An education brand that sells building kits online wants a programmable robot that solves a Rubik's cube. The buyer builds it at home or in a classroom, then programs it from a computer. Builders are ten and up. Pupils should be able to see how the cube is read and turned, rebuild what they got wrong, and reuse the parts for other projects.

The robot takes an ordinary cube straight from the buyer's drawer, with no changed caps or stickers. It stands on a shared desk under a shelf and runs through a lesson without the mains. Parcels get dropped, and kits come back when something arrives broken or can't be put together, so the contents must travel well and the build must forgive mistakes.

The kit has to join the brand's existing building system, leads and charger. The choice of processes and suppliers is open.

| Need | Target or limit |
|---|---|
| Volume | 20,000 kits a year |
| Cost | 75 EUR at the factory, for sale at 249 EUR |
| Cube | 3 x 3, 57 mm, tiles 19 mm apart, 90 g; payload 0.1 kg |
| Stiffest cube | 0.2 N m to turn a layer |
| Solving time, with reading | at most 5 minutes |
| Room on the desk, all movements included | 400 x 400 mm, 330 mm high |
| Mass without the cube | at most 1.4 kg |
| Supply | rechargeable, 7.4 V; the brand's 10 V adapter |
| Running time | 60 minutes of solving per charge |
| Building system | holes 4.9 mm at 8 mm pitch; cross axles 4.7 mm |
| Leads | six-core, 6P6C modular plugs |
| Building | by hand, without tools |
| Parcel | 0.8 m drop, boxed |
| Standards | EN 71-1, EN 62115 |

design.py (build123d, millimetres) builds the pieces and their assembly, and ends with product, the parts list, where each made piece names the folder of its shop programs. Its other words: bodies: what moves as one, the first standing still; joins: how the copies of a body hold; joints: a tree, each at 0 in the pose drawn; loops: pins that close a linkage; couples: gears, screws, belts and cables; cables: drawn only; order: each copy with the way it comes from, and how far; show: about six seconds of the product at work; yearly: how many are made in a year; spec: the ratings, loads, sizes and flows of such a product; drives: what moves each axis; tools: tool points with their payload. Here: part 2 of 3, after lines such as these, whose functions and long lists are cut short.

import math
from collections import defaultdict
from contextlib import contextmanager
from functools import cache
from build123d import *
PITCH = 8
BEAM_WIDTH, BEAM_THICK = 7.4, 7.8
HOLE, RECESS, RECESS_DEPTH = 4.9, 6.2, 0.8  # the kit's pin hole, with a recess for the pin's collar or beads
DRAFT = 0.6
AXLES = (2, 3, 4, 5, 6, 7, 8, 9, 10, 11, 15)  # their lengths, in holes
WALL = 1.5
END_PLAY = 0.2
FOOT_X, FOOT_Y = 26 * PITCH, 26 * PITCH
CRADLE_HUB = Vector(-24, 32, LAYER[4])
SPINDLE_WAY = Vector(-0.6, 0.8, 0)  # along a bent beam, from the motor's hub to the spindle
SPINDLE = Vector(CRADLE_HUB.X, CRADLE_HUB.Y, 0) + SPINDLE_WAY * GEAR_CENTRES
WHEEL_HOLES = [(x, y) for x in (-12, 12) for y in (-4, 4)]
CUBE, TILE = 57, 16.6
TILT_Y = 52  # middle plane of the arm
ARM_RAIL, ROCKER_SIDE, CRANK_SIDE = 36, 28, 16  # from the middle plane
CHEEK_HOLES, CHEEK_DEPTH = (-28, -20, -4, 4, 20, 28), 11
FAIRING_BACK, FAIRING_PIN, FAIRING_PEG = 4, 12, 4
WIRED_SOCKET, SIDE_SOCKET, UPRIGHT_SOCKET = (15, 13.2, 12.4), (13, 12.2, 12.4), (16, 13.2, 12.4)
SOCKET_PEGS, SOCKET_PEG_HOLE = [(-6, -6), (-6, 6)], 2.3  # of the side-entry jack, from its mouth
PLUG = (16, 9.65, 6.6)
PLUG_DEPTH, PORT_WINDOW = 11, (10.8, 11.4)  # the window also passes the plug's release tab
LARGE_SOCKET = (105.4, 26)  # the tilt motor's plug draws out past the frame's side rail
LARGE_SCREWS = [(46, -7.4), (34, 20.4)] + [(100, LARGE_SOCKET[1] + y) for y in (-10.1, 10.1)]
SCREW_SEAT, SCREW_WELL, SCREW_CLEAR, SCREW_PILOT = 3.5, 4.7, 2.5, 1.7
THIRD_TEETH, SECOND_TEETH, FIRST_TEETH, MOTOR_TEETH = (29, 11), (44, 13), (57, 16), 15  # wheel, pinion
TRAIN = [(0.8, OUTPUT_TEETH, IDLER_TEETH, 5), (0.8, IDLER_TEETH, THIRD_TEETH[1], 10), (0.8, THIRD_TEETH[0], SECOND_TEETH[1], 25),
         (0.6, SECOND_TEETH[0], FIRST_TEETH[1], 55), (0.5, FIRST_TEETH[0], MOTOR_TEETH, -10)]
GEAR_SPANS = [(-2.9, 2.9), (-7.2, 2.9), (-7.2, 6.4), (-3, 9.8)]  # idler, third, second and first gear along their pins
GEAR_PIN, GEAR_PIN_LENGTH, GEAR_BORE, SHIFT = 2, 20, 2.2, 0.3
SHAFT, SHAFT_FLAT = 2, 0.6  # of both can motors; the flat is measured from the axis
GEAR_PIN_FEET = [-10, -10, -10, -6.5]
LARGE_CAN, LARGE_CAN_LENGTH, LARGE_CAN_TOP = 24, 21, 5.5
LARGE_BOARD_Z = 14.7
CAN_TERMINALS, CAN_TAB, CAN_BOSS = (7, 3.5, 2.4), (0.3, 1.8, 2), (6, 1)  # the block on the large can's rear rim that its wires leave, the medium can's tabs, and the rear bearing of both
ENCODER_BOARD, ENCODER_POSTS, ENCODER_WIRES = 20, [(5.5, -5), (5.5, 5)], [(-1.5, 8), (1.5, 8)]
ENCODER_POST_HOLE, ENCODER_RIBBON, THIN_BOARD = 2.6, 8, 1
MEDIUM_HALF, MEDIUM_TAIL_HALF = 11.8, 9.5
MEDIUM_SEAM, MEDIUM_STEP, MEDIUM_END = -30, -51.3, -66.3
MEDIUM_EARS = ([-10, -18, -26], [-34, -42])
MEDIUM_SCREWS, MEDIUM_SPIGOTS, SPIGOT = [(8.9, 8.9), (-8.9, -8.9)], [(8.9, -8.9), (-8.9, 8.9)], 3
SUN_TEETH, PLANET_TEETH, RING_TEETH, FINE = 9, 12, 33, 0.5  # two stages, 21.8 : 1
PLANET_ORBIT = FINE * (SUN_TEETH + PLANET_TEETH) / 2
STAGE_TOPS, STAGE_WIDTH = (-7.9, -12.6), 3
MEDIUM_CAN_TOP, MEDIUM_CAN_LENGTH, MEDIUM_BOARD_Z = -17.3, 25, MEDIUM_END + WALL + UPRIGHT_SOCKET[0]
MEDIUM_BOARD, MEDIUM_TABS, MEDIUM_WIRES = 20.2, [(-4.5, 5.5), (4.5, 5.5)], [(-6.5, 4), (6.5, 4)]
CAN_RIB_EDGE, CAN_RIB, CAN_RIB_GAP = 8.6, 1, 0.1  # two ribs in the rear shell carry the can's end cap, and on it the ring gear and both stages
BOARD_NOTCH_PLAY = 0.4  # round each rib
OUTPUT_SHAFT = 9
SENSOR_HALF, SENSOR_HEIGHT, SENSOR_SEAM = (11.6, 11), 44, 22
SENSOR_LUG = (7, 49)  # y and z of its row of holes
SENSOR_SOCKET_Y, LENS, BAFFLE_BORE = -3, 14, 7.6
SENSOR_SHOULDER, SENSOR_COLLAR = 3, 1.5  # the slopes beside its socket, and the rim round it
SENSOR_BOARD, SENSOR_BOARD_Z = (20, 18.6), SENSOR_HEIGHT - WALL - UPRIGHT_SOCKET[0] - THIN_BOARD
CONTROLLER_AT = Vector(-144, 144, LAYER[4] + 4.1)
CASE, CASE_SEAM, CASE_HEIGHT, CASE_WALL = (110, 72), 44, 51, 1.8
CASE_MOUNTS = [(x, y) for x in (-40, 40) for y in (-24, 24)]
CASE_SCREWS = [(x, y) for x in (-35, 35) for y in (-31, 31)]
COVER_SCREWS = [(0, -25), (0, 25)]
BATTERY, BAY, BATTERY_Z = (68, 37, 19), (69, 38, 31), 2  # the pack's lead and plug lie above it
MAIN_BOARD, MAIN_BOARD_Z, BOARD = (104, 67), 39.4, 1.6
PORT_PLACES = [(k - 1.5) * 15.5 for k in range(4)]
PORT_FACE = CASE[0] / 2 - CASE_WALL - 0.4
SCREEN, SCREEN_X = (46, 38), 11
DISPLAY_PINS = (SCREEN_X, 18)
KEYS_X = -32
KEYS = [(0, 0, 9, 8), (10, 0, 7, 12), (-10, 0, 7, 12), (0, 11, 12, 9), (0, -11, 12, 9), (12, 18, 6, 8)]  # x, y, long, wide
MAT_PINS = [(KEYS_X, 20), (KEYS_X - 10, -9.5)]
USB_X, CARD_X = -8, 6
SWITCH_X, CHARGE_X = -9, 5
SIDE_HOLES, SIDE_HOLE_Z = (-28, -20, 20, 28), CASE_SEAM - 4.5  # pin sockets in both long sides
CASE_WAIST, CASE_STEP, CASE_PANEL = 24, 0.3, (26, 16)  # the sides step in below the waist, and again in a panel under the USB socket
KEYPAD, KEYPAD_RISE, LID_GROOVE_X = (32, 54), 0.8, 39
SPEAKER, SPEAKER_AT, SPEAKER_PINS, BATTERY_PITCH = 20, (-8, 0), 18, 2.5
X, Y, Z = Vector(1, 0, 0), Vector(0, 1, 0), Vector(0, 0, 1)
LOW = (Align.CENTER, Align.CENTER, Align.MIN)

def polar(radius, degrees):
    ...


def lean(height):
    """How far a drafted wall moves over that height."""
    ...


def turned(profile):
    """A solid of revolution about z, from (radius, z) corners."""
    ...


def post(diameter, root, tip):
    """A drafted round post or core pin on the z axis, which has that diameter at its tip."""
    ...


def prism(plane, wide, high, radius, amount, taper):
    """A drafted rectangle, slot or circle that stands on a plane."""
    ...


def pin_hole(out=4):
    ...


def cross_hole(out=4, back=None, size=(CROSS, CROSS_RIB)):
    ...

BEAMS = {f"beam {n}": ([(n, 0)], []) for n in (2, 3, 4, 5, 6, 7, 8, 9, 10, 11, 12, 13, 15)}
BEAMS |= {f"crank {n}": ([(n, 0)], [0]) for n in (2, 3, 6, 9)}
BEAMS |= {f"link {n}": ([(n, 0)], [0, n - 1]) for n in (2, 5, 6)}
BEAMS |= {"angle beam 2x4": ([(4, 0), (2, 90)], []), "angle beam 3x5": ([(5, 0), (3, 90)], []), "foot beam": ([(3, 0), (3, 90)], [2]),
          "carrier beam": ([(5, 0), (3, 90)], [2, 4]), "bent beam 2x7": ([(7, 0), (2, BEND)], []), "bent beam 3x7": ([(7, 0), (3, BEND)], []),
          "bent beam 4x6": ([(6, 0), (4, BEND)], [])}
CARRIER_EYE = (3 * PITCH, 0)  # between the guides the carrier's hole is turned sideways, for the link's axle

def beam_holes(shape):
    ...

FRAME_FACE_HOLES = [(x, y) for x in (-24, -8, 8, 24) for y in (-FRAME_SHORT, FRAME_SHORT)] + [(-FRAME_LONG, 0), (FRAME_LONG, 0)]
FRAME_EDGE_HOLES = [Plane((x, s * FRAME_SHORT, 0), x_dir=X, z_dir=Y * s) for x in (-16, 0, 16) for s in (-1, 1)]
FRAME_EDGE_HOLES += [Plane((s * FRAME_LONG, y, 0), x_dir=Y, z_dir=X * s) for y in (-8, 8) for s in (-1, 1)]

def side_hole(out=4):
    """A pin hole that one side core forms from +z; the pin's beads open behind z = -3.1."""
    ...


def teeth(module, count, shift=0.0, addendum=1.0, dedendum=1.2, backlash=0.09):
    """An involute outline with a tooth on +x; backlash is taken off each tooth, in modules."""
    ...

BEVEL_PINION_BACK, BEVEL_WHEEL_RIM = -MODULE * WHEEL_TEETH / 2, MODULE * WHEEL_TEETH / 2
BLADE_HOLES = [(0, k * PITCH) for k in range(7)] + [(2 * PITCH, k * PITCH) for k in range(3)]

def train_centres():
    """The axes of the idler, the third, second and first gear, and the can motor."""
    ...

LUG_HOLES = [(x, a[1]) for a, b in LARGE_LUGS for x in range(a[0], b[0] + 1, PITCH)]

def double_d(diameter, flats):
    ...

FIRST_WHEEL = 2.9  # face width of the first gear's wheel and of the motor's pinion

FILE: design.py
def motor_pinion(section, width):
    """Pressed lightly on a can motor's shaft, whose flat drives it."""
    with BuildPart() as pinion:
        extrude(section, amount=width)
        with BuildSketch():
            Circle(SHAFT / 2 - 0.01)
            with Locations((SHAFT_FLAT - 0.01, 0)):
                Rectangle(1, SHAFT, align=(Align.MIN, Align.CENTER), mode=Mode.SUBTRACT)
        extrude(amount=width, mode=Mode.SUBTRACT)
    return pinion.part


@cache
def make_motor_pinion():
    return motor_pinion(teeth(TRAIN[4][0], MOTOR_TEETH, SHIFT), FIRST_WHEEL)


@cache
def make_gear_pin():
    with BuildPart() as pin:
        Cylinder(GEAR_PIN / 2, GEAR_PIN_LENGTH, align=LOW)
        chamfer(pin.edges().filter_by(GeomType.CIRCLE), 0.2)
    return pin.part


@cache
def make_large_can():
    """Its front face is z = 0."""
    boss, rear = CAN_BOSS[0] / 2, -LARGE_CAN_LENGTH
    with BuildPart() as can:
        add(turned([(1.03, 1), (3, 1), (3, 0), (LARGE_CAN / 2 - 0.6, 0), (LARGE_CAN / 2, -0.6), (LARGE_CAN / 2, rear + 0.3), (LARGE_CAN / 2 - 0.3, rear), (boss, rear), (boss, rear - CAN_BOSS[1]),
                    (1.03, rear - CAN_BOSS[1]), (1.03, -17.2), (8.8, -17.2), (8.8, -1.8), (1.03, -1.8)]))
        with Locations((0, LARGE_CAN / 2 - 0.5, rear)):
            Box(*CAN_TERMINALS, align=LOW)
    return can.part


def can_rotor(radius, length, front, rear):
    """The armature on its shaft, which has a flat on its front end."""
    r = SHAFT / 2
    with BuildPart() as rotor:
        add(turned([(0, front), (r - 0.2, front), (r, front - 0.2), (r, -2), (radius, -2), (radius, -2 - length), (r, -2 - length), (r, rear + 0.2), (r - 0.2, rear), (0, rear)]))
        with Locations((SHAFT_FLAT, 0, 1.3)):
            Box(1, SHAFT, front, align=(Align.MIN, Align.CENTER, Align.MIN), mode=Mode.SUBTRACT)
    return rotor.part


@cache
def make_large_rotor():
    return can_rotor(8.5, 15, 7.5, -20.5)


@cache
def make_encoder_magnet():
    return turned([(1.02, 0), (4, 0), (4, 2), (1.02, 2)])


@cache
def make_encoder_board():
    with BuildPart() as board:
        with BuildSketch():
            Circle(ENCODER_BOARD / 2)
            with Locations(ENCODER_POSTS):
                Circle(ENCODER_POST_HOLE / 2, mode=Mode.SUBTRACT)
        extrude(amount=THIN_BOARD)
    return board.part


# ================================================================ ports
def port_socket(size):
    """Its mouth is at x = 0 and looks along +x."""
    with BuildPart() as socket:
        Box(*size, align=(Align.MAX, Align.CENTER, Align.CENTER))
        Box(PLUG_DEPTH + 0.1, PLUG[1] + 0.1, PLUG[2] + 0.1, align=(Align.MAX, Align.CENTER, Align.CENTER), mode=Mode.SUBTRACT)
        with Locations((-3.5, 0, -PLUG[2] / 2)):
            Box(4, 6.2, 2, mode=Mode.SUBTRACT)
        with Locations((0, 0, -PLUG[2] / 2)):
            Box(4, 3.4, 3.6, mode=Mode.SUBTRACT)
    return socket.part


@cache
def make_wired_socket():
    return port_socket(WIRED_SOCKET)


@cache
def make_upright_socket():
    return port_socket(UPRIGHT_SOCKET)


@cache
def make_side_socket():
    with BuildPart() as socket:
        add(port_socket(SIDE_SOCKET))
        with Locations([(x, y, SIDE_SOCKET[2] / 2 - 1) for x, y in SOCKET_PEGS]):
            Cylinder(SOCKET_PEG_HOLE / 2 - 0.05, 3.4, align=LOW)
    return socket.part


@cache
def make_port_plug():
    with BuildPart() as plug:
        with Locations((-PLUG_DEPTH, 0, 0)):
            Box(*PLUG, align=(Align.MIN, Align.CENTER, Align.CENTER))
        with BuildSketch(Plane.XZ):  # latch
            Polygon((-5.2, -PLUG[2] / 2), (-1.6, -PLUG[2] / 2 - 0.6), (-1.6, -PLUG[2] / 2), align=None)
        extrude(amount=3, both=True)
        with BuildSketch(Plane.XZ.moved(Pos(0, 0, -PLUG[2] / 2))):  # release tab
            Polygon((-2, 0), (-2, -0.5), (4.5, -2.2), (4.5, -1.5), (-1.2, 0), align=None)
        extrude(amount=1.6, both=True)
    return plug.part


def tapping_screw(length):
    return turned([(0, 1.8), (1.4, 1.8), (2.1, 1.05), (2.1, 0), (1.1, 0), (1.1, 1.76 - length), (0.2, -length), (0, -length)])


@cache
def make_case_screw():
    return tapping_screw(9.5)


@cache
def make_long_case_screw():
    return tapping_screw(38)


# ================================================================ medium motor
def tapered_box(half_x, half_y, radius, start, end):
    """A rounded box that has those sizes at z = start, and draft toward z = end."""
    with BuildPart() as box:
        with BuildSketch(Plane.XY.offset(start)):
            RectangleRounded(2 * half_x, 2 * half_y, radius)
        extrude(amount=end - start, taper=DRAFT)
    return box.part


def medium_ears(heights):
    """Two ears that run from the seam, with pin holes along x."""
    far = max(heights, key=lambda z: abs(z - MEDIUM_SEAM))
    way = math.copysign(1, far - MEDIUM_SEAM)
    with BuildPart() as ears:
        with BuildSketch(Plane.XY.offset(MEDIUM_SEAM)):
            with Locations([(side * 8.35, 15.2) for side in (-1, 1)]):
                Rectangle(6.7, 9.2)
        extrude(amount=far + way * BEAM_WIDTH / 2 - MEDIUM_SEAM, taper=DRAFT)
    return ears.part


def medium_ear_holes(heights):
    return [Plane((side * PITCH, 2 * PITCH, z), x_dir=Y, z_dir=X * side) for z in heights for side in (-1, 1)]


@cache
def medium_front_room():
    return tapered_box(MEDIUM_HALF - WALL + 0.2, MEDIUM_HALF - WALL + 0.2, 1, MEDIUM_SEAM, -WALL)


@cache
def medium_rear_room():
    inner = MEDIUM_HALF - WALL + 0.2
    return tapered_box(inner, inner, 1, MEDIUM_SEAM, MEDIUM_BOARD_Z) + tapered_box(MEDIUM_TAIL_HALF - WALL, MEDIUM_TAIL_HALF - WALL, 3.2, MEDIUM_BOARD_Z, MEDIUM_END + WALL)


@cache
def make_medium_motor_front():
    with BuildPart() as front:
        add([tapered_box(MEDIUM_HALF, MEDIUM_HALF, 2, MEDIUM_SEAM, 0), medium_ears(MEDIUM_EARS[0])])
        add(medium_front_room(), mode=Mode.SUBTRACT)
        add(post(OUTPUT_SHAFT + 3, -1, -6))  # plain bearing of the output
        add(post(OUTPUT_SHAFT + 0.22, -6, 0), mode=Mode.SUBTRACT)
        with Locations(MEDIUM_SCREWS):  # these bosses also seat the ring gear
            add(post(4.4, -1, MEDIUM_CAN_TOP + WALL))
            add(post(SCREW_CLEAR - 0.1, MEDIUM_CAN_TOP + WALL, 0), mode=Mode.SUBTRACT)
        for x, y in MEDIUM_SPIGOTS:  # they enter the rear's corners, and their tips take the push of the plug off the board
            add(prism(Plane((x * 1.02, y * 1.02, MEDIUM_SEAM)), SPIGOT + 0.4, SPIGOT + 0.4, 0.9, -MEDIUM_SEAM - 1, -DRAFT))
            add(prism(Plane((x, y, MEDIUM_SEAM)), SPIGOT, SPIGOT, 0.9, MEDIUM_BOARD_Z + THIN_BOARD + END_PLAY - MEDIUM_SEAM, DRAFT))
        with Locations(medium_ear_holes(MEDIUM_EARS[0])):
            add(side_hole(), mode=Mode.SUBTRACT)
    return front.part


@cache
def make_medium_motor_rear():
    with BuildPart() as rear:
        add([tapered_box(MEDIUM_HALF, MEDIUM_HALF, 2, MEDIUM_SEAM, MEDIUM_STEP), medium_ears(MEDIUM_EARS[1])])
        add(tapered_box(MEDIUM_TAIL_HALF, MEDIUM_TAIL_HALF, 2, MEDIUM_STEP, MEDIUM_END))
        add(medium_rear_room(), mode=Mode.SUBTRACT)
        with Locations(MEDIUM_SCREWS):
            add(post(3.8, MEDIUM_BOARD_Z - 0.5, MEDIUM_SEAM))
            add(post(SCREW_PILOT, MEDIUM_SEAM, MEDIUM_SEAM - 10), mode=Mode.SUBTRACT)
        seat, root = MEDIUM_CAN_TOP - MEDIUM_CAN_LENGTH - CAN_RIB_GAP, MEDIUM_HALF - WALL / 2
        for side in (-1, 1):  # the can's ribs rise from the board's ledge
            add(prism(Plane((side * (CAN_RIB_EDGE + root) / 2, 0, seat)), root - CAN_RIB_EDGE, CAN_RIB, 0, MEDIUM_BOARD_Z - 0.5 - seat, -DRAFT))
        with BuildSketch(Plane.XY.offset(MEDIUM_END)):
            Rectangle(*PORT_WINDOW)
        extrude(amount=WALL, taper=2, mode=Mode.SUBTRACT)
        with Locations(medium_ear_holes(MEDIUM_EARS[1])):
            add(side_hole(), mode=Mode.SUBTRACT)
    return rear.part


@cache
def make_ring_gear():
    floor = MEDIUM_CAN_TOP + WALL
    with BuildPart() as ring:
        with BuildSketch(Plane.XY.offset(MEDIUM_CAN_TOP)):
            RectangleRounded(20.4, 20.4, 1.2)
            Circle(3 - 0.03, mode=Mode.SUBTRACT)
            with Locations(MEDIUM_SCREWS):  # the screws pass these corners
                Rectangle(3, 3, mode=Mode.SUBTRACT)
            with Locations(MEDIUM_SPIGOTS):
                Rectangle(SPIGOT + 0.7, SPIGOT + 0.7, mode=Mode.SUBTRACT)
        extrude(amount=WALL)
        add(post(19.7, floor, STAGE_TOPS[0]))
        with BuildSketch(Plane.XY.offset(MEDIUM_CAN_TOP)):  # two cheeks on the can's flats take its torque
            with GridLocations(0, 16.8, 1, 2):
                Rectangle(12, 1.6)
        extrude(amount=-3, taper=1)
        extrude(Pos(0, 0, floor) * teeth(FINE, RING_TEETH, -0.15, 1.1, 0.42, -0.12), amount=9, mode=Mode.SUBTRACT)
    return ring.part


def sun_teeth():
    return teeth(FINE, SUN_TEETH, 0.15, 0.85, 1.1)


@cache
def make_planet_gear():
    with BuildPart() as planet:
        extrude(teeth(FINE, PLANET_TEETH, -0.15, 0.85, 1.05), amount=STAGE_WIDTH)
        Cylinder(GEAR_BORE / 2 - 0.1, STAGE_WIDTH, align=LOW, mode=Mode.SUBTRACT)
    return planet.part


@cache
def make_sun_pinion():
    return motor_pinion(sun_teeth(), STAGE_WIDTH)


def planet_pins(stage):
    top = STAGE_TOPS[stage]
    with BuildPart() as pins:
        with Locations((0, 0, top - STAGE_WIDTH + 0.2)):
            with PolarLocations(PLANET_ORBIT, 3):
                Cylinder(GEAR_BORE / 2 - 0.2, STAGE_WIDTH, align=LOW)
    return pins.part


@cache
def make_sun_carrier():
    """Carries the first stage's planets, and is the second stage's sun."""
    under, over = STAGE_TOPS[1] + END_PLAY, STAGE_TOPS[0] - STAGE_WIDTH - END_PLAY
    with BuildPart() as carrier:
        add(post(14.6, under, over))
        extrude(Pos(0, 0, over) * sun_teeth(), amount=STAGE_WIDTH + END_PLAY)
        add(planet_pins(1))
    return carrier.part


@cache
def make_output_carrier():
    under = STAGE_TOPS[0] + END_PLAY
    with BuildPart() as carrier:
        add([post(15, under, under + WALL), post(OUTPUT_SHAFT - 0.1, under + WALL, 0), planet_pins(0)])
        add(Pos(0, 0, under + 1.9) * cross_hole(6, 0), mode=Mode.SUBTRACT)
    return carrier.part


@cache
def make_medium_can():
    """Size 130; its front face is z = 0, and its end cap has two solder tabs."""
    with BuildPart() as can:
        extrude(double_d(20, 15), amount=-MEDIUM_CAN_LENGTH)
        Cylinder(3, 1.4, align=LOW)
        with Locations((0, 0, -MEDIUM_CAN_LENGTH - CAN_BOSS[1])):
            Cylinder(CAN_BOSS[0] / 2, CAN_BOSS[1], align=LOW)
        with Locations([(x, y, -MEDIUM_CAN_LENGTH - CAN_TAB[2]) for x, y in MEDIUM_TABS]):
            Box(*CAN_TAB, align=LOW)
        add(turned([(0, 2), (1.03, 2), (1.03, -1.8), (6.5, -1.8), (6.5, -20.2), (1.03, -20.2), (1.03, -27), (0, -27)]), mode=Mode.SUBTRACT)
    return can.part


@cache
def make_medium_board():
    """Two of its corners are cut off for the screws' bosses, and two notches pass the can's ribs."""
    with BuildPart() as board:
        with BuildSketch() as shape:
            Rectangle(MEDIUM_BOARD, MEDIUM_BOARD)
            chamfer(shape.vertices().filter_by(lambda v: v.X * v.Y < 0), 0.6)
            chamfer(shape.vertices().filter_by(lambda v: v.X * v.Y > 0), 5.7)
            with GridLocations(MEDIUM_BOARD, 0, 2, 1):
                RectangleRounded(MEDIUM_BOARD - 2 * (CAN_RIB_EDGE - BOARD_NOTCH_PLAY), CAN_RIB + 2 * BOARD_NOTCH_PLAY, 0.5, mode=Mode.SUBTRACT)
        extrude(amount=THIN_BOARD)
    return board.part


@cache
def make_medium_rotor():
    return can_rotor(6.2, 18, 4.6, -28.3)


# ================================================================ colour sensor
def sensor_cup(end):
    """The shell from the seam to one end, with the raised panels on its sides."""
    way = math.copysign(1, end - SENSOR_SEAM)
    with BuildPart() as cup:
        add(tapered_box(*SENSOR_HALF, 2, SENSOR_SEAM, end))
        chamfer(cup.faces().sort_by(Axis.Z)[-(way > 0)].edges(), 1)
        if way > 0:
            add(sensor_shoulders(0), mode=Mode.SUBTRACT)
        add(tapered_box(SENSOR_HALF[0] + 0.6, SENSOR_HALF[1] - 4, 0.5, SENSOR_SEAM, end - way * 4))
    return cup.part


def sensor_shoulders(lower):
    """What the two slopes take off the top's edges, or off the room that much lower."""
    x, z = SENSOR_HALF[0] - SENSOR_SHOULDER, SENSOR_HEIGHT - lower
    with BuildPart() as slopes:
        with BuildSketch(Plane.XZ):
            Polygon((x - 1, z + 1), (x + 4, z - 4), (x + 4, z + 1), align=None)
            mirror(about=Plane.YZ)
        extrude(amount=SENSOR_HALF[1] + 1, both=True)
    return slopes.part


@cache
def sensor_room(end):
    room = tapered_box(SENSOR_HALF[0] - 1.3, SENSOR_HALF[1] - 1.3, 0.8, SENSOR_SEAM, end)
    return room - sensor_shoulders(2) if end > SENSOR_SEAM else room


def sensor_tongue(play=0.0):
    """Sets the two cups to each other for the weld."""
    return prism(Plane.XY.offset(SENSOR_SEAM), 2 * (SENSOR_HALF[0] - 0.7 + play), 2 * (SENSOR_HALF[1] - 0.7 + play), 1.4, 0.8 + play, 2)


SENSOR_LUG_HOLES = [Plane((x, *SENSOR_LUG), x_dir=X, z_dir=Y) for x in (-PITCH, 0, PITCH)]


@cache
def make_sensor_top():
    with BuildPart() as top:
        add(sensor_cup(SENSOR_HEIGHT))
        with BuildSketch(Plane.XY.offset(SENSOR_SEAM)):  # the lug rises from the seam, so that the cavity draws
            with Locations((0, SENSOR_LUG[0])):
                RectangleRounded(2 * SENSOR_HALF[0] + 1.4, 8.1, 0.6)
        extrude(amount=SENSOR_LUG[1] + BEAM_WIDTH / 2 - SENSOR_SEAM, taper=DRAFT)
        add(prism(Plane((0, SENSOR_SOCKET_Y, SENSOR_HEIGHT - 1)), PORT_WINDOW[0] + 2.6, PORT_WINDOW[1] + 2.6, 1, SENSOR_COLLAR + 1, 2))
        add([sensor_room(SENSOR_HEIGHT - WALL), sensor_tongue(0.05)], mode=Mode.SUBTRACT)
        with BuildSketch(Plane.XY.offset(SENSOR_HEIGHT - WALL)):
            with Locations((0, SENSOR_SOCKET_Y)):
                Rectangle(*PORT_WINDOW)
        extrude(amount=WALL + SENSOR_COLLAR, taper=-2, mode=Mode.SUBTRACT)
        with Locations(SENSOR_LUG_HOLES[:2]):
            add(pin_hole(), mode=Mode.SUBTRACT)
        with Locations(SENSOR_LUG_HOLES[2]):
            add(cross_hole(), mode=Mode.SUBTRACT)
    return top.part


@cache
def make_sensor_nose():
    with BuildPart() as nose:
        add([sensor_cup(0), sensor_tongue()])
        add(sensor_room(WALL), mode=Mode.SUBTRACT)
        add(prism(Plane.XY.offset(SENSOR_SEAM), 2 * SENSOR_HALF[0] - 2.6, 2 * SENSOR_HALF[1] - 2.6, 0.8, 1, -2), mode=Mode.SUBTRACT)
        add(post(LENS + 0.1, WALL, 0), mode=Mode.SUBTRACT)
    return nose.part


@cache
def make_sensor_lens():
    """Its ring prism bends the lamps' light onto the tile 10 mm below; its middle images that spot on the detector."""
    with BuildPart() as lens:
        with BuildSketch(Plane.XZ):
            with BuildLine():
                Polyline((0, 0.3), (3.6, 0.3), (4.5, -0.7), (LENS / 2 - 0.03, 0.9), (LENS / 2, WALL), (LENS / 2 + 1.5, WALL), (LENS / 2 + 1.47, WALL + 1.2), (3.2, WALL + 1.2))
                TangentArc((0, WALL + 2.2), (3.2, WALL + 1.2), tangent=(1, 0))
                Line((0, WALL + 2.2), (0, 0.3))
            make_face()
        revolve(axis=Axis.Z)
    return lens.part


@cache
def make_sensor_baffle():
    """A tube that keeps the lamps' light from the detector; it stands on the lens and carries the board."""
    foot = WALL + 1.2
    with BuildPart() as baffle:
        add(post(BAFFLE_BORE + 2, foot, SENSOR_BOARD_Z))
        with BuildSketch(Plane.XY.offset(foot)):
            with Locations((0, 0)):
                Rectangle(2 * SENSOR_HALF[0] - 3.2, 1.6)
                Rectangle(1.6, 2 * SENSOR_HALF[1] - 3.2)
        extrude(amount=8, taper=DRAFT)
        add(post(BAFFLE_BORE, foot, SENSOR_BOARD_Z), mode=Mode.SUBTRACT)
    return baffle.part


@cache
def make_sensor_board():
    with BuildPart() as board:
        with BuildSketch():
            RectangleRounded(*SENSOR_BOARD, 1)
        extrude(amount=THIN_BOARD)
    return board.part


# ================================================================ controller
BAY_TOP = BAY[2] + CASE_WALL
PORT_Z = MAIN_BOARD_Z - SIDE_SOCKET[2] / 2
BOARD_TOP = MAIN_BOARD_Z + BOARD
USB, CARD, CHARGE = (7.7, 9.2, 4), (12, 11.4, 1.4), (8, 9.3, 5.3)  # bodies of the mini-B socket, the microSD holder and the charging jack
SIDE_PARTS = [(USB_X, -1, USB, 12), (CARD_X, -1, CARD, 12), (CHARGE_X, 1, CHARGE, 10)]  # place, wall, body, width of the window
CARD_BACK = 1  # the holder's tails lie in front of it
SWITCH, SLIDER = (8.6, 4.4, 4.4), (2, 4, 2)  # the slider moves 2 mm, and stands 1.5 mm out of the case
SWITCH_LEGS, SWITCH_LEG_HOLE = 8.2, 1.5  # of its frame
SIDE_BOSS = (PITCH + BEAM_WIDTH, BEAM_THICK - RECESS_DEPTH)  # each holds two pin sockets, and stands on the floor
SIDE_BOSSES = [(x + PITCH / 2, side) for x in SIDE_HOLES[::2] for side in (-1, 1)]
SIDE_SOCKETS = [Plane((x, side * (CASE[1] - BEAM_THICK - 0.2) / 2, SIDE_HOLE_Z), x_dir=X, z_dir=Y * side) for x in SIDE_HOLES for side in (-1, 1)]
BOSS_FACE = (CASE[1] - 0.2) / 2 - SIDE_BOSS[1]


@cache
def case_room():
    with BuildPart() as room:
        add(tapered_box(CASE[0] / 2 - CASE_WALL, CASE[1] / 2 - CASE_WALL, 2.2, CASE_SEAM, CASE_WALL))
        add(tapered_box(BAY[0] / 2 + CASE_WALL + 0.3, BAY[1] / 2 + CASE_WALL + 0.3, 3, 0, BAY_TOP), mode=Mode.SUBTRACT)
        for x, side in SIDE_BOSSES:
            top = Plane((x, side * (BOSS_FACE + 5.1), SIDE_HOLE_Z + BEAM_WIDTH / 2))
            add(prism(top, SIDE_BOSS[0], 10, 1, -SIDE_HOLE_Z - BEAM_WIDTH / 2, -DRAFT), mode=Mode.SUBTRACT)
    return room.part


def side_window(at, way, wide, high, radius=0):
    return prism(Plane(at, x_dir=way.cross(Z), z_dir=way), wide, high, radius, 4, -2)


def switch_window():
    """A notch in both the base and the lid."""
    return side_window((SWITCH_X, CASE[1] / 2 - CASE_WALL - 1.2, BOARD_TOP + SWITCH[2] / 2), Y, SLIDER[0] + 3, SLIDER[2] + 0.8)


def case_windows():
    """The openings in the four walls, by the way that their side cores draw."""
    windows = defaultdict(list)
    for side in (-1, 1):
        windows[side, 0] = [side_window((side * (CASE[0] / 2 - CASE_WALL - 0.6), y, PORT_Z), X * side, *PORT_WINDOW) for y in PORT_PLACES]
        windows[0, side] = [socket.location * side_hole(5) for socket in SIDE_SOCKETS if socket.z_dir.Y * side > 0]
    inside = CASE[1] / 2 - CASE_WALL - 0.6
    for x, side, (_, _, high), wide in SIDE_PARTS:  # they pass a plug's grip or a finger's tip
        windows[0, side].append(side_window((x, side * inside, MAIN_BOARD_Z - max(high, 4) / 2), Y * side, wide, 8.6))
    windows[0, 1] += [side_window((SPEAKER_AT[0] + x, inside, 30), Y, 1.6, 9, 0.6) for x in (-6, -2, 2, 6)]  # sound slots
    windows[0, 1].append(switch_window())
    return windows


def case_wells():
    """What is open toward the underside: the battery's bay, the pin holes and the screws' wells and pilot holes."""
    ribs = [prism(Plane((0, y, BATTERY_Z + BATTERY[2] + END_PLAY)), 2 * PACK_RIBS[1], 1.2, 0, BAY[2] - BATTERY[2], -DRAFT) for y in (-8, 8)]  # its leads lie between them
    wells = [tapered_box(BAY[0] / 2 + 0.3, BAY[1] / 2 + 0.3, 1.5, 0, BAY[2]) - ribs]
    wells += [Pos(x, y) * post(SCREW_WELL, 0, MAIN_BOARD_Z - 2) for x, y in CASE_SCREWS]
    wells += [Pos(x, y) * post(SCREW_PILOT, 0, 9) for x, y in COVER_SCREWS]
    wells += [Pos(x, y, 3.9) * Rot(180, 0, 0) * side_hole() for x, y in CASE_MOUNTS]
    wells += [prism(Plane((x, side * (BOSS_FACE + 3.1), 0)), SIDE_BOSS[0] - 2.6, 3.8, 1, SIDE_HOLE_Z - 4, DRAFT) for x, side in SIDE_BOSSES]
    return wells


BATTERY_WAY, PACK_RIBS = (28, 0), (-16, 16)  # the pack's plug passes the bay's roof here; ribs above and below hold the pack
HEADER, PACK_PLUG, PACK_MATED = (5.75, 14.9, 7), (4.1, 13.2, 7.75), 9.8  # JST XH, five ways: two for each pole, and the thermistor


def pack_window():
    return prism(Plane((*BATTERY_WAY, BAY[2])), 10, 20, 1, CASE_WALL, -3)


@cache
def make_controller_base():
    with BuildPart() as base:
        add(tapered_box(CASE[0] / 2, CASE[1] / 2, 4, CASE_SEAM, CASE_WAIST))
        waist = lean(CASE_SEAM - CASE_WAIST) + CASE_STEP
        add(tapered_box(CASE[0] / 2 - waist, CASE[1] / 2 - waist, 4 - waist, CASE_WAIST, 0))
        with Locations((0, waist + lean(CASE_WAIST) + CASE_STEP - CASE[1] / 2 - 1)):
            add(tapered_box(CASE_PANEL[0] / 2, 1, 0.4, 0, CASE_PANEL[1]), mode=Mode.SUBTRACT)
        add(case_room(), mode=Mode.SUBTRACT)
        with Locations(CASE_SCREWS):
            add(post(SCREW_WELL + 2.4, 1, MAIN_BOARD_Z))
        with Locations(COVER_SCREWS):
            add(post(4.6, 1, 10.2))
        with Locations(CASE_MOUNTS):
            add(post(7.6, 1, 7))
        add(case_wells(), mode=Mode.SUBTRACT)
        with Locations(CASE_SCREWS):
            add(post(SCREW_CLEAR, MAIN_BOARD_Z, MAIN_BOARD_Z - 2), mode=Mode.SUBTRACT)
        add(pack_window(), mode=Mode.SUBTRACT)
        add([window for side in case_windows().values() for window in side], mode=Mode.SUBTRACT)
    return base.part


def lid_body(inset):
    """The lid's sloping crown, or the room under it."""
    with BuildPart() as crown:
        with BuildSketch(Plane.XY.offset(CASE_SEAM)):
            RectangleRounded(CASE[0] - 2.4 * inset, CASE[1] - 2.4 * inset, 4 - inset)
        with BuildSketch(Plane.XY.offset(CASE_SEAM + 2)):
            RectangleRounded(CASE[0] - 2.4 * inset - 0.2, CASE[1] - 2.4 * inset - 0.2, 4 - inset)
        with BuildSketch(Plane.XY.offset(CASE_HEIGHT - inset)):
            RectangleRounded(CASE[0] - 6 - inset, CASE[1] - 10 - inset, 4 - inset)
        loft(ruled=True)
    return crown.part


@cache
def lid_reach():
    """Where the lid's bosses may stand: in its skin, and below the seam."""
    return lid_body(CASE_WALL / 3) + tapered_box(CASE[0] / 2, CASE[1] / 2, 4, CASE_SEAM, BOARD_TOP)


def key_shapes(play):
    with BuildSketch() as keys:
        for x, y, long, wide in KEYS:
            with Locations((KEYS_X + x, y)):
                RectangleRounded(long + play, wide + play, 2)
    return keys.sketch


LID_UNDER = CASE_HEIGHT - CASE_WALL
PANE_FLANGE, DISPLAY_THICK = 1, 4


@cache
def make_controller_lid():
    inner_x, inner_y = (size / 2 - CASE_WALL - 0.1 for size in CASE)
    with BuildPart() as lid:
        add(lid_body(0))
        add(prism(Plane((KEYS_X, 0, CASE_HEIGHT)), *KEYPAD, 3, KEYPAD_RISE, 30))
        add(prism(Plane((LID_GROOVE_X, 0, CASE_HEIGHT)), 1.2, CASE[1], 0, -0.4, 10), mode=Mode.SUBTRACT)
        add(lid_body(CASE_WALL), mode=Mode.SUBTRACT)
        bosses = [Pos(at) * post(4.6, CASE_HEIGHT, BOARD_TOP) for at in CASE_SCREWS]
        for side in (-1, 1):  # six tongues set it in the base
            bosses.append(prism(Plane((side * (inner_x - 0.7), 0, CASE_SEAM - 2)), 1.3, 8, 0, 7, -1))
            bosses += [prism(Plane((x, side * (inner_y - 0.7), CASE_SEAM - 2)), 6, 1.3, 0, 7, -1) for x in (-44, 44)]
        add([boss & lid_reach() for boss in bosses])
        with Locations(CASE_SCREWS):
            add(post(SCREW_PILOT, BOARD_TOP, LID_UNDER - 1.8), mode=Mode.SUBTRACT)
        with Locations(MAT_PINS):
            add(post(2.1, LID_UNDER + 0.3, LID_UNDER - 2))
        with BuildSketch(Plane.XY.offset(LID_UNDER)):
            with Locations((SCREEN_X, 0)):
                RectangleRounded(SCREEN[0] + 0.2, SCREEN[1] + 0.2, 1.5)
            add(key_shapes(0.5))
        extrude(amount=CASE_WALL + KEYPAD_RISE, taper=-2, mode=Mode.SUBTRACT)
        add(switch_window(), mode=Mode.SUBTRACT)
    return lid.part


@cache
def make_screen_window():
    with BuildPart() as pane:
        with BuildSketch(Plane.XY.offset(LID_UNDER)):
            with Locations((SCREEN_X, 0)):
                RectangleRounded(SCREEN[0] + 4, SCREEN[1] + 4, 2)
        extrude(amount=-PANE_FLANGE, taper=2)
        with BuildSketch(Plane.XY.offset(LID_UNDER)):
            with Locations((SCREEN_X, 0)):
                RectangleRounded(*SCREEN, 1.5)
        extrude(amount=CASE_WALL - 0.2, taper=2)
    return pane.part


@cache
def make_display():
    """A graphic display module on its pin header and four corner posts."""
    under = LID_UNDER - PANE_FLANGE - DISPLAY_THICK - 2 * END_PLAY
    with BuildPart() as display:
        with Locations((SCREEN_X, 0, under)):
            Box(SCREEN[0] + 4, SCREEN[1] + 6, DISPLAY_THICK, align=LOW)
        with Locations((SCREEN_X, 0, BOARD_TOP)):
            with GridLocations(SCREEN[0], SCREEN[1] + 2, 2, 2):
                Cylinder(1.5, under - BOARD_TOP, align=LOW)
        with Locations((*DISPLAY_PINS, BOARD_TOP)):
            Box(17.8, 2.5, under - BOARD_TOP, align=LOW)
    return display.part


KEY_SWITCH, KEY_GAP, KEY_PROUD = 5, 0.2, 1.2  # 4.5 mm tact switches, 5 high, that close after 0.25
MAT_FEET = [(KEYS_X + x, y) for x, y in ((-6, -15.5), (-6, 15.5), (14.5, -8), (14.5, 8))]


@cache
def make_key_mat():
    web = LID_UNDER - 1
    with BuildPart() as mat:
        with BuildSketch(Plane.XY.offset(web)):
            with Locations((KEYS_X + 0.4, 3)):
                RectangleRounded(33, 42, 3)
        extrude(amount=1, taper=2)
        with Locations(MAT_PINS):
            add(post(2, LID_UNDER, web), mode=Mode.SUBTRACT)
        add([prism(Plane((KEYS_X + x, y, LID_UNDER)), long, wide, 2, CASE_WALL + KEYPAD_RISE + KEY_PROUD, 2) for x, y, long, wide in KEYS])
        with Locations([(KEYS_X + x, y) for x, y, _, _ in KEYS]):
            add(post(4, web, BOARD_TOP + KEY_SWITCH + KEY_GAP))
        with Locations(MAT_FEET):  # they stand on the board
            add(post(2.6, web, BOARD_TOP))
    return mat.part


@cache
def make_main_board():
    with BuildPart() as board:
        with BuildSketch():
            RectangleRounded(*MAIN_BOARD, 2)
            with Locations([(x, side * (BOSS_FACE + 4)) for x, side in SIDE_BOSSES]):  # clear of the pin sockets and of the pins in them
                RectangleRounded(SIDE_BOSS[0] + 0.8, 10.4, 1, mode=Mode.SUBTRACT)
            with Locations(CASE_SCREWS):
                Circle(SCREW_CLEAR / 2, mode=Mode.SUBTRACT)
            with Locations([(side * (PORT_FACE + x), y + across) for side in (-1, 1) for y in PORT_PLACES for x, across in SOCKET_PEGS]):
                Circle(SOCKET_PEG_HOLE / 2, mode=Mode.SUBTRACT)
            with Locations([(SWITCH_X + side * SWITCH_LEGS / 2, (MAIN_BOARD[1] - SWITCH[1]) / 2) for side in (-1, 1)]):
                Circle(SWITCH_LEG_HOLE / 2, mode=Mode.SUBTRACT)
        extrude(amount=BOARD)
    return board.part


COVER_THICK = 1.8


@cache
def make_battery_cover():
    with BuildPart() as cover:
        with BuildSketch():
            RectangleRounded(BAY[0] + 2, BAY[1] + 5, 2)
            SlotCenterToCenter(2 * COVER_SCREWS[1][1], 9, rotation=90)
        extrude(amount=-COVER_THICK, taper=2)
        with BuildSketch():
            with Locations([(x, 0) for x in PACK_RIBS]):
                Rectangle(1.2, BAY[1] - 0.2)
        extrude(amount=BATTERY_Z, taper=2)
        with Locations(COVER_SCREWS):
            add(post(SCREW_CLEAR, -COVER_THICK, 0), mode=Mode.SUBTRACT)
    return cover.part


@cache
def make_battery_pack():
    """Two 18650 cells and their protection board, in a sleeve."""
    with BuildPart() as pack:
        with BuildSketch(Plane.YZ):
            SlotOverall(*BATTERY[1:])
        extrude(amount=BATTERY[0] / 2, both=True)
    return pack.part

@cache
def make_pack_header():
    """Hangs under z = 0."""
    with BuildPart() as header:
        with Locations((0, 0, -HEADER[2])):
            Box(*HEADER, align=LOW)
            Box(PACK_PLUG[0] - 0.04, PACK_PLUG[1] - 0.04, HEADER[2] + PACK_PLUG[2] - PACK_MATED, align=LOW, mode=Mode.SUBTRACT)
    return header.part


@cache
def make_pack_plug():
    with BuildPart() as plug:
        Box(*PACK_PLUG, align=LOW)
    return plug.part


@cache
def make_speaker():
    return turned([(0, 0), (SPEAKER / 2, 0), (SPEAKER / 2, 4), (SPEAKER / 2 - 1.5, 4), (3, 2.5), (0, 3)])


def side_part(size, mouth):
    """Hangs under z = 0, and looks along +y from y = 0."""
    with BuildPart() as part:
        Box(*size, align=(Align.CENTER, Align.MAX, Align.MAX))
        with Locations((0, 0, -size[2] / 2)):
            Box(*mouth, mode=Mode.SUBTRACT)
    return part.part


@cache
def make_usb_socket():
    return side_part(USB, (6.9, 12, 3.1))


@cache
def make_card_holder():
    return side_part(CARD, (11.2, 20, 0.9))


@cache
def make_power_switch():
    """Stands on z = 0, and looks along +y from y = 0; its slider is at one end of its travel."""
    with BuildPart() as switch:
        Box(*SWITCH, align=(Align.CENTER, Align.MAX, Align.MIN))
        with Locations((1, 0, SWITCH[2] / 2)):
            Box(*SLIDER, align=(Align.CENTER, Align.MIN, Align.CENTER))
    return switch.part


@cache
def make_charging_jack():
    with BuildPart() as jack:
        Box(*CHARGE, align=(Align.CENTER, Align.MAX, Align.MAX))
        with BuildSketch(Plane.XZ):
            with Locations((0, -CHARGE[2] / 2)):
                Circle(1.95)
                Circle(0.67, mode=Mode.SUBTRACT)
        extrude(amount=8.5, mode=Mode.SUBTRACT)
    return jack.part


# ================================================================ the cube
CUBIE = CUBE / 3
TILE_THICK = 0.4


def cube_layers(count):
    """Its underside is z = 0."""
    with BuildPart() as layers:
        with Locations((0, 0, count * CUBIE / 2 + TILE_THICK / 2 * (1 if count == 1 else -1))):
            Box(CUBE - 2 * TILE_THICK, CUBE - 2 * TILE_THICK, count * CUBIE - TILE_THICK - 0.05)
        fillet(layers.edges(), 0.8)
        if count == 1:
            with Locations((0, 0, CUBIE - 1)):
                add(turned([(0, 0), (3, 0), (3, 6), (5, 6), (5, 9), (0, 9)]))
        else:
            add(turned([(0, 0), (3.05, 0), (3.05, 4.95), (5.1, 4.95), (5.1, 8.1), (0, 8.1)]), mode=Mode.SUBTRACT)
    return layers.part


@cache
def make_cube_lower_layer():
    return cube_layers(1)


@cache
def make_cube_upper_layers():
    return cube_layers(2)


@cache
def make_cube_tile():
    with BuildPart() as tile:
        with BuildSketch():
            RectangleRounded(TILE, TILE, 1)
        extrude(amount=-TILE_THICK)
    return tile.part


# ================================================================ putting it together
COLOURS = {"White": "#f2f2f0", "Light grey": "#b4b7ba", "Dark grey": "#55585c", "Grey": "#8a8d90", "Black": "#1c1c1e", "Red": "#d8202a",
           "Yellow": "#f2d024", "Blue": "#2f9be0", "Green": "#1d4a30", "Orange": "#f07818", "Tan": "#b9a77c"}


def colour_and_shape(name):
    colour = next((colour for colour in COLOURS if name.startswith(colour + " ")), "")
    return colour, name.removeprefix(colour).strip().lower()


# The holes of each shape, as (middle, direction, kind), and the stretches of each pin and axle along x, as (from, to, kind, hold).
HOLES = {shape: [(Vector(spot), Z, kind) for spot, kind in beam_holes(shape)] for shape in BEAMS}
HOLES["carrier beam"].append((Vector(CARRIER_EYE), Y, "cross"))
HOLES |= {shape: [(Vector(), Z, "cross")] for shape in ("pinion 12", "rim", "rubber pad")}
HOLES |= {shape: [(Vector(), X, "cross")] for shape in ("bush", "half bush", "axle joiner")}
HOLES |= {f"cross block {n}": [(Vector(), Z, "cross")] + [(X * k * PITCH, Y, "round") for k in range(1, n)] for n in (2, 3)}
HOLES |= {f"{size} fairing {side}": [(Vector(hand * FAIRING_PIN, 0, PITCH), Z, "round")] for size in ("long", "short") for side, hand in (("right", 1), ("left", -1))}
HOLES |= {f"{side} cheek panel": [(X * x, Y, "round") for x in CHEEK_HOLES] for side in ("left", "right")}
HOLES |= {"slotted fairing": HOLES["long fairing right"],
          "open frame": [(Vector(spot), Z, "round") for spot in FRAME_FACE_HOLES] + [(hole.origin, hole.z_dir, "round") for hole in FRAME_EDGE_HOLES],
          "axle connector": [(Vector(), Z, "round"), (X * PITCH, X, "cross")],
          "rubber damper": [(Vector(), Z, "cross"), (X * PITCH, Z, "cross")],
          "wheel 36": [(Vector(), Z, "cross")] + [(Vector(spot), Z, "round") for spot in WHEEL_HOLES],
          "bevel pinion": [(Z * BEVEL_PINION_BACK, Z, "cross")],
          "bevel wheel": [(Z * -PITCH, Z, "cross")],
          "blade": [(Vector(spot), Z, "round") for spot in BLADE_HOLES],
          "output hub": [(Z * PITCH, Z, "cross")] + [(Vector(*polar(PITCH, turn), PITCH), Z, "round") for turn in range(0, 360, 90)],
          "output carrier": [(Z * -4, Z, "cross")],
          "large motor lid": [(Vector(x, y, PITCH), Z, "round") for x, y in LUG_HOLES],
          "large motor base": [(Vector(x, y, -PITCH), Z, "round") for x, y in LUG_HOLES],
          "medium motor front": [(hole.origin, X, "round") for hole in medium_ear_holes(MEDIUM_EARS[0])],
          "medium motor rear": [(hole.origin, X, "round") for hole in medium_ear_holes(MEDIUM_EARS[1])],
          "sensor top": [(hole.origin, Y, kind) for hole, kind in zip(SENSOR_LUG_HOLES, ("round", "round", "cross"))],
          "controller base": [(Vector(x, y, BEAM_THICK / 2), Z, "round") for x, y in CASE_MOUNTS] + [(socket.origin, Y, "round") for socket in SIDE_SOCKETS]}
SHANKS = {f"axle {n}": [(-0.5, n * PITCH + 0.5, "cross", "press")] for n in AXLES}
SHANKS |= {"pin": [(-1, 9, "round", "snap")],
           "long pin": [(-1, 1, "round", "snap"), (7, 9, "round", "press"), (15, 17, "round", "snap")],
           "stop pin": [(-1, 1, "round", "snap"), (7, 9, "round", "press")],
           "axle pin": [(-1, 1, "round", "snap"), (7, 12.5, "cross", "press")]}

placed, bodies, joins, order = defaultdict(list), defaultdict(list, frame=[]), [], []
holes, shanks = defaultdict(list), defaultdict(list)
joints, couples, loops = [], [], []
now = {"site": Location(), "body": "frame", "steps": order}
REACH = 60  # how far a piece is brought, unless it is given another distance


def spot(at):
    """A point of the present site, in the product's frame."""
    return (now["site"] * Pos(*at)).position


def heading(way):
    return spot(way) - now["site"].position


def numbers(vector):
    return [round(value, 3) + 0.0 for value in vector]


@contextmanager
def building(site=Location(), body=None):
    """What follows is placed in this site's coordinates, and belongs to this body."""
    before = dict(now)
    now.update(site=now["site"] * site, body=body or now["body"])
    yield
    now.update(before)


def step(copies, way, travel):
    now["steps"].append({"put": copies, "from": numbers(heading(way)), "travel": travel} if now["steps"] else {"put": copies})


@contextmanager
def group(name, way, travel=REACH):
    """What follows is built aside, and then brought in as one."""
    outer, now["steps"] = now["steps"], []
    yield
    steps, now["steps"] = now["steps"], outer
    first = not outer
    outer.append({"group": name, "steps": steps})
    outer.append({"put": ["@" + name]} if first else {"put": ["@" + name], "from": numbers(heading(way)), "travel": travel})


def place(name, at=(0, 0, 0), along=X, axis=Z, body=None):
    """One more copy, with its x along one direction and its z along another."""
    location = now["site"] * Plane(Vector(at), x_dir=along, z_dir=axis).location
    placed[name].append(location)
    copy, shape, body = f"{name}-{len(placed[name])}", colour_and_shape(name)[1], body or now["body"]
    bodies[body].append(copy)
    origin = location.position
    for middle, direction, kind in HOLES.get(shape, []):
        holes[body].append((copy, tuple((location * Pos(middle)).position), kind))
    if shape in SHANKS:
        shanks[body].append((copy, tuple(origin), tuple((location * Pos(X)).position - origin), SHANKS[shape]))
    return copy


def put(name, at=(0, 0, 0), along=X, axis=Z, way=Z, travel=REACH, body=None):
    copy = place(name, at, along, axis, body)
    step([copy], way, travel)
    return copy


def thread(name, at, along, way=None, travel=REACH):
    """A pin, axle or bush. A pin's first hole is at that point, and an axle begins there."""
    return put(name, at, along, X if abs(along.Z) > 0.5 else Z, way or along, travel)


def join(how, holder, *copies):
    joins.extend([copy, holder, how] for copy in copies)


def hinge(name, on, at, axis, **more):
    joints.append({"name": name, "type": "hinge", "on": on, "moves": name, "at": numbers(spot(at)), "axis": numbers(heading(axis)), **more})


def couple(follows, drive, ratio, between, **more):
    couples.append({"follows": follows, "drive": drive, "ratio": ratio, "between": between, **more})


def way_of(degrees):
    return Vector(polar(1, degrees))


def mesh(angle, count, other, direction):
    """The angle of a gear with the other count of teeth, which lies in that direction, so that tooth meets gap."""
    return direction + 180 - (180 - count * (direction - angle)) / other


def corner(across, beside, opposite):
    """The angle of a triangle between its first two sides."""
    return math.degrees(math.acos((across**2 + beside**2 - opposite**2) / (2 * across * beside)))


def slope(vector):
    return math.degrees(math.atan2(vector.Z, vector.X))


def swung(at, degrees):
    """A site in the plane of the tilt arm, with its x raised by that angle."""
    return Pos(at) * Rot(0, -degrees, 0)


ports = {}  # where each lead leaves its plug: body, point and direction


def plug(port, socket, mouth, way, up):
    join("snap", socket, put("Lead plug", mouth, way, up, way, 20))
    ports[port] = [now["body"], numbers(spot(Vector(mouth) + way * (PLUG[0] - PLUG_DEPTH))), numbers(heading(way))]


# ---------------------------------------------------------------- the units
leads = []  # the wires inside the units


def lead(thick, colour, *points):
    leads.append({"d": thick, "finish": f"{colour} plastic", "through": [[now["body"], numbers(spot(at)), numbers(heading(way).normalized())] for at, way in points]})


def large_motor(name, hub, angle):
    """The hub is that body, and is turned by that angle. Gives the can and the rotor."""
    *centres, can_at = train_centres()
    gears = ["idler", "third gear", "second gear", "first gear", "rotor"]
    names = [f"{name} {gear}" for gear in gears]
    angles = [angle]
    for _, slow, fast, direction in TRAIN:
        angles.append(mesh(angles[-1], slow, fast, direction))
    base = put("Large motor base")
    join("press", base, *[put("Gear pin", at + Z * foot, travel=30) for at, foot in zip(centres, GEAR_PIN_FEET)])
    with group(f"{name} can motor", Z):
        can, rotor = place("Large can", can_at + Z * LARGE_CAN_TOP), place("Large rotor", can_at + Z * LARGE_CAN_TOP, way_of(angles[5]), body=names[4])
        step([can, rotor], Z, REACH)
        pinion = put("Motor pinion", can_at + Z * (GEAR_SPANS[3][1] - FIRST_WHEEL), way_of(angles[5]), body=names[4])
    join("press", base, can)
    train = {k: put(piece, centres[k], way_of(angles[k + 1]), body=names[k]) for k, piece in ((1, "Third gear"), (0, "Idler gear"), (2, "Second gear"), (3, "First gear"))}
    join("press", rotor, pinion)
    join("glue", rotor, put("Encoder magnet", can_at + Z * (LARGE_CAN_TOP + 5), body=names[4]))
    output = put("Output gear", along=way_of(angle), body=hub)
    join("press", output, put("Output hub", along=way_of(angle), axis=-Z, way=-Z, body=hub))
    socket = put("Wired socket", LARGE_SOCKET)
    with group(f"{name} lid", Z):
        join("press", put("Large motor lid"), put("Encoder board", can_at + Z * (LARGE_BOARD_Z + THIN_BOARD), axis=-Z, way=-Z))
    for x, y in LARGE_SCREWS:
        put("Case screw", (x, y, -SCREW_SEAT), axis=-Z, way=-Z)
    join("press", output, put("Output hub", along=way_of(angle), body=hub))
    plug(name, socket, LARGE_SOCKET, X, Z)
    lead(0.8, "grey", ((LARGE_SOCKET[0] - WIRED_SOCKET[0], LARGE_SOCKET[1] - 2, 5.8), -X + Z), (can_at + Vector(ENCODER_RIBBON, 0, LARGE_BOARD_Z), Z))
    block = Vector(0, LARGE_CAN / 2 - 0.5 + CAN_TERMINALS[1] / 2, LARGE_CAN_TOP - LARGE_CAN_LENGTH + CAN_TERMINALS[2])
    for (x, y), colour in zip(ENCODER_WIRES, ("black", "red")):
        lead(0.8, colour, (can_at + block + Vector(x, -0.5), Z), (can_at + Vector(x, block.Y, LARGE_CAN_TOP - 1), Z), (can_at + Vector(x, y, LARGE_BOARD_Z), Z))
    chain = [(hub, output)] + [(names[k], train[k]) for k in range(4)] + [(names[4], pinion)]
    for (slower, wheel), (faster, gear), at, (_, slow, fast, _) in zip(chain, chain[1:], centres + [can_at], TRAIN):
        hinge(faster, "frame", at, Z)
        couple(faster, slower, -slow / fast, [gear, wheel])
    return [can, rotor]


def medium_motor(name, angle):
    """Its output is the body of that name, turned by that angle. Gives the can and the rotor."""
    front = put("Medium motor front")
    carriers = [name, f"{name} sun", f"{name} rotor"]
    put("Output carrier", along=way_of(angle), way=-Z, body=name)
    planets, suns = [], []
    for stage, top in enumerate(STAGE_TOPS):
        if stage:
            suns.append(put("Sun carrier", along=way_of(angle), way=-Z, body=carriers[stage]))
        for k in range(3):
            around = angle + k * 120
            turn, at, body = around - RING_TEETH * around / PLANET_TEETH, Vector(*polar(PLANET_ORBIT, around), top - STAGE_WIDTH), f"{name} planet {stage * 3 + k + 1}"
            planets.append((body, carriers[stage], put("Planet gear", at, way_of(turn), way=-Z, body=body)))
            hinge(body, carriers[stage], at, Z)
        angle = mesh(turn, PLANET_TEETH, SUN_TEETH, around + 180)
    ring = put("Ring gear", way=-Z)
    with group(f"{name} can motor", -Z):
        can, rotor = place("Medium can", Z * MEDIUM_CAN_TOP), place("Medium rotor", Z * MEDIUM_CAN_TOP, way_of(angle), body=carriers[2])
        step([can, rotor], Z, REACH)
        suns.append(put("Sun pinion", Z * (STAGE_TOPS[1] - STAGE_WIDTH), way_of(angle), body=carriers[2]))
        join("press", rotor, suns[1])
        join("glue", rotor, put("Encoder magnet", Z * (MEDIUM_BOARD_Z + THIN_BOARD + 2.2), way=-Z, body=carriers[2]))
    join("press", ring, can)
    with group(f"{name} board", -Z):
        board, socket = put("Medium board", Z * MEDIUM_BOARD_Z), put("Upright socket", Z * (MEDIUM_END + WALL), -Z, Y, -Z)
        join("solder", board, socket)
    for tab, pad, colour in zip(MEDIUM_TABS, MEDIUM_WIRES, ("black", "red")):
        start, end = Vector(*tab, MEDIUM_CAN_TOP - MEDIUM_CAN_LENGTH - CAN_TAB[2]), Vector(*pad, MEDIUM_BOARD_Z + THIN_BOARD)
        lead(0.6, colour, (start, end - start), (end, end - start))
    put("Medium motor rear", way=-Z)
    for at in MEDIUM_SCREWS:
        put("Long case screw", at)
    plug(name, socket, Z * (MEDIUM_END + WALL), -Z, Y)
    for stage, sun in enumerate(suns):
        hinge(carriers[stage + 1], "frame", Z * STAGE_TOPS[1], Z)
        couple(carriers[stage + 1], carriers[stage], 1 + RING_TEETH / SUN_TEETH, [sun, planets[3 * stage][2]], planet=True)
    for body, carrier, planet in planets:
        couple(body, carrier, -RING_TEETH / PLANET_TEETH, [planet, ring], planet=True)
    return [can, rotor]


def colour_sensor():
    nose = put("Sensor nose")
    lens, baffle = put("Sensor lens"), put("Sensor baffle")
    board = put("Sensor board", Z * (SENSOR_BOARD_Z + THIN_BOARD), axis=-Z)
    mouth = (0, SENSOR_SOCKET_Y, SENSOR_HEIGHT - WALL)
    socket = put("Upright socket", mouth, Z, Y)
    join("solder", board, socket)
    join("weld", nose, put("Sensor top"), lens)  # ultrasonic
    plug("sensor", socket, mouth, Z, Y)


def controller():
    put("Controller base")
    with group("main board", Z):
        board = put("Main board", Z * MAIN_BOARD_Z)
        sockets = {(side, y): put("Side socket", (side * PORT_FACE, y, PORT_Z), X * side, way=-Z) for side in (-1, 1) for y in PORT_PLACES}
        edge = [put(name, (x, side * (MAIN_BOARD[1] / 2 - back), MAIN_BOARD_Z), X * side, way=-Z)
                for name, back, (x, side, _, _) in zip(("USB socket", "Card holder", "Charging jack"), (0, CARD_BACK, 0), SIDE_PARTS)]
        edge.append(put("Power switch", (SWITCH_X, MAIN_BOARD[1] / 2, BOARD_TOP)))
        header, speaker = put("Pack header", (*BATTERY_WAY, MAIN_BOARD_Z), way=-Z), put("Speaker", (*SPEAKER_AT, MAIN_BOARD_Z), axis=-Z, way=-Z)
        join("solder", board, *sockets.values(), *edge, header, speaker, put("Display"))
    with group("controller lid", Z):
        lid = put("Controller lid")
        join("weld", lid, put("Screen window", way=-Z))  # ultrasonic
        join("press", lid, put("Key mat", way=-Z))
    for x, y in CASE_SCREWS:
        put("Case screw", (x, y, MAIN_BOARD_Z - 2), axis=-Z, way=-Z)
    grip, top = Vector(*BATTERY_WAY, MAIN_BOARD_Z - PACK_MATED), BATTERY_Z + BATTERY[2]
    join("press", header, put("Pack plug", grip, way=-Z))
    put("Battery pack", Z * (BATTERY_Z + BATTERY[2] / 2), way=-Z)
    put("Battery cover", way=-Z)
    for x, y in COVER_SCREWS:
        put("Case screw", (x, y, -COVER_THICK), axis=-Z, way=-Z)
    for k, colour in enumerate(("red", "black", "white", "black", "red")):  # slack enough to lay the pack beside its bay
        y = (k - 2) * BATTERY_PITCH
        lead(1.3, colour, ((-30, y, top), X + Z), ((-22, y, top + 2.4), X), ((0, y, top + 7), X), ((grip.X - 6, y, top + 2.4), X), (grip + Y * y, Z))
    for port, side, y in (("port A", -1, PORT_PLACES[0]), ("port C", -1, PORT_PLACES[2]), ("port D", -1, PORT_PLACES[3]), ("port 4", 1, PORT_PLACES[3])):
        plug(port, sockets[side, y], (side * PORT_FACE, y, PORT_Z), X * side, Z)


# ---------------------------------------------------------------- the frame
# For each layer its beams, as (piece, first hole, way of the long leg, way of the short leg), then the short and the long pins that begin in it.
FAR_X, FAR_Y, BEND_WAY = -FOOT_X, FOOT_Y - 2 * PITCH, Vector(-0.8, -0.6, 0)
BEARING_END = tuple(SPINDLE + SPINDLE_WAY * 2 * PITCH)[:2]
# The spindle runs in five layers, which are part of a block of crossed beams behind it; that is pinned to the cradle motor's lugs and lies on the front rail
BEARING, BRACE = ("White bent beam 2x7", (-32, 56), Y, BEND_WAY), ("Grey beam 6", BEARING_END, Y)
FOOT_BEAMS = [("White foot beam", (x, y), way, side) for x, side in ((0, -X), (FAR_X, X)) for y, way in ((16, -Y), (FAR_Y, Y))]
CONTROLLER_PINS = [(CONTROLLER_AT.X + x, CONTROLLER_AT.Y + y) for x, y in CASE_MOUNTS]
PEDESTAL_PINS = [(x, TILT_Y + side * ROCKER_SIDE) for x in (-184, -152) for side in (-1, 1)]
FRAME = [
    ([("White bent beam 3x7", (0, 56), Y, BEND_WAY), ("White angle beam 3x5", (0, 112), Y, -X), ("White beam 11", (-48, 32), Y), ("White beam 13", (-120, 16), Y)],
     [(0, 56), (0, 112), (-120, 16), (-120, 80), BEARING_END],
     [(0, 96), (0, 144), (-16, 112), (-48, 32), (-48, 80), (-48, 104), (-48, 112), (-120, 32), (-120, 112)]),
    (FOOT_BEAMS + [("White beam 15", (0, 40), Y), ("Grey bent beam 4x6", tuple(CRADLE_HUB)[:2], SPINDLE_WAY, X), ("White beam 15", (-144, 16), X), ("White beam 5", (-184, 16), X),
                   ("Grey beam 10", (-120, 32), X), ("Light grey beam 12", (-120, 80), X), ("Grey beam 3", (-48, 104), X), ("Grey beam 15", (-120, 112), X), ("Grey beam 11", (FAR_X, 112), X),
                   ("White beam 15", (-136, FAR_Y), X), ("White beam 6", (-184, FAR_Y), X)],
     [(0, 32), (0, 40), (-32, 16), (-176, 16), (-200, 16), (FAR_X, 8), (FAR_X, 16), (-128, 112), (0, FAR_Y), (0, 200), (FAR_X, FAR_Y), (FAR_X, 200)]
     + [(x, FAR_Y) for x in (-16, -24, -48, -56, -136, -144, -168, -200)] + [(-32, 112), (-32, 104), (-32, 80), (-56, 32)],
     [(0, 8), (0, 16), (0, 72), (0, 120), (-16, 16), (-48, 16), (-56, 16), (-144, 16), (-152, 16), (FAR_X, 112), (-104, 112), (-152, 112), (-184, 112), (-104, FAR_Y), (-184, FAR_Y),
      (-96, 32), (-112, 32), (-88, 80), (-104, 80), (-72, 80)]),
    ([("Grey beam 10", (0, 8), Y), ("White beam 15", (0, 88), Y), ("White beam 5", (-40, 16), X), ("Grey beam 15", (-168, 16), X), ("Grey beam 4", (-200, 16), X),
      ("Grey beam 15", (FAR_X, 8), Y), ("Grey beam 10", (FAR_X, 128), Y), ("Black angle beam 3x5", (-16, 112), -Y, -X), ("Grey beam 11", (-184, 112), X),
      ("Grey beam 11", (-48, 112), Y), ("Grey beam 5", (-40, FAR_Y), X), ("Grey beam 15", (-168, FAR_Y), X), ("Grey beam 4", (-200, FAR_Y), X),
      ("Grey beam 9", (-120, 32), X), ("Grey beam 7", (-104, 80), X), ("White beam 12", (-48, 16), Y), BEARING],
     [(FAR_X, 72), (FAR_X, 128), (FAR_X, 184), (-48, 96), (-32, 96)],
     [(-16, 80), (-16, 104), (-104, 16), (-184, 16), (-80, 80), (-32, 64), BEARING_END]),
    ([("White beam 15", (0, 8), Y), ("Grey beam 10", (-80, 16), X), ("Grey beam 7", (-144, 16), X), ("Grey beam 15", (FAR_X, 72), Y), ("Grey beam 15", (-152, 16), Y),
      ("Grey beam 15", (-184, 16), Y), ("Grey beam 9", (-184, 136), Y), ("Grey beam 11", (-104, 112), Y), ("White bent beam 2x7", (-16, 64), Y, BEND_WAY),
      ("Grey beam 4", (-80, 80), X), BEARING, BRACE],
     [(-152, 40), (-184, 136), (-56, 80)],
     [(-64, 16), (-80, 16), (-136, 16), (-32, 56)] + [(x, y) for x in (-48, -32) for y in (72, 80, 104)] + CONTROLLER_PINS + PEDESTAL_PINS),
    ([("Grey beam 3", (-80, 16), X), ("Grey beam 7", (-144, 16), X), ("Grey beam 9", (-152, 40), Y),
      ("Grey beam 15", (-184, 64), Y), ("Grey beam 7", (-104, 120), Y), ("White bent beam 2x7", (-16, 64), Y, BEND_WAY),
      ("Grey beam 3", tuple(SPINDLE)[:2], SPINDLE_WAY), ("Grey beam 2", (-32, 56), Y), ("Grey beam 3", (-48, 72), X), ("Grey beam 7", (-80, 80), X), ("Grey beam 3", (-48, 104), X)],
     [(-152, 16)], []),
    ([("Grey beam 9", (-128, 16), X), ("Red beam 3", (-152, 16), X), BEARING, BRACE], [], [])]
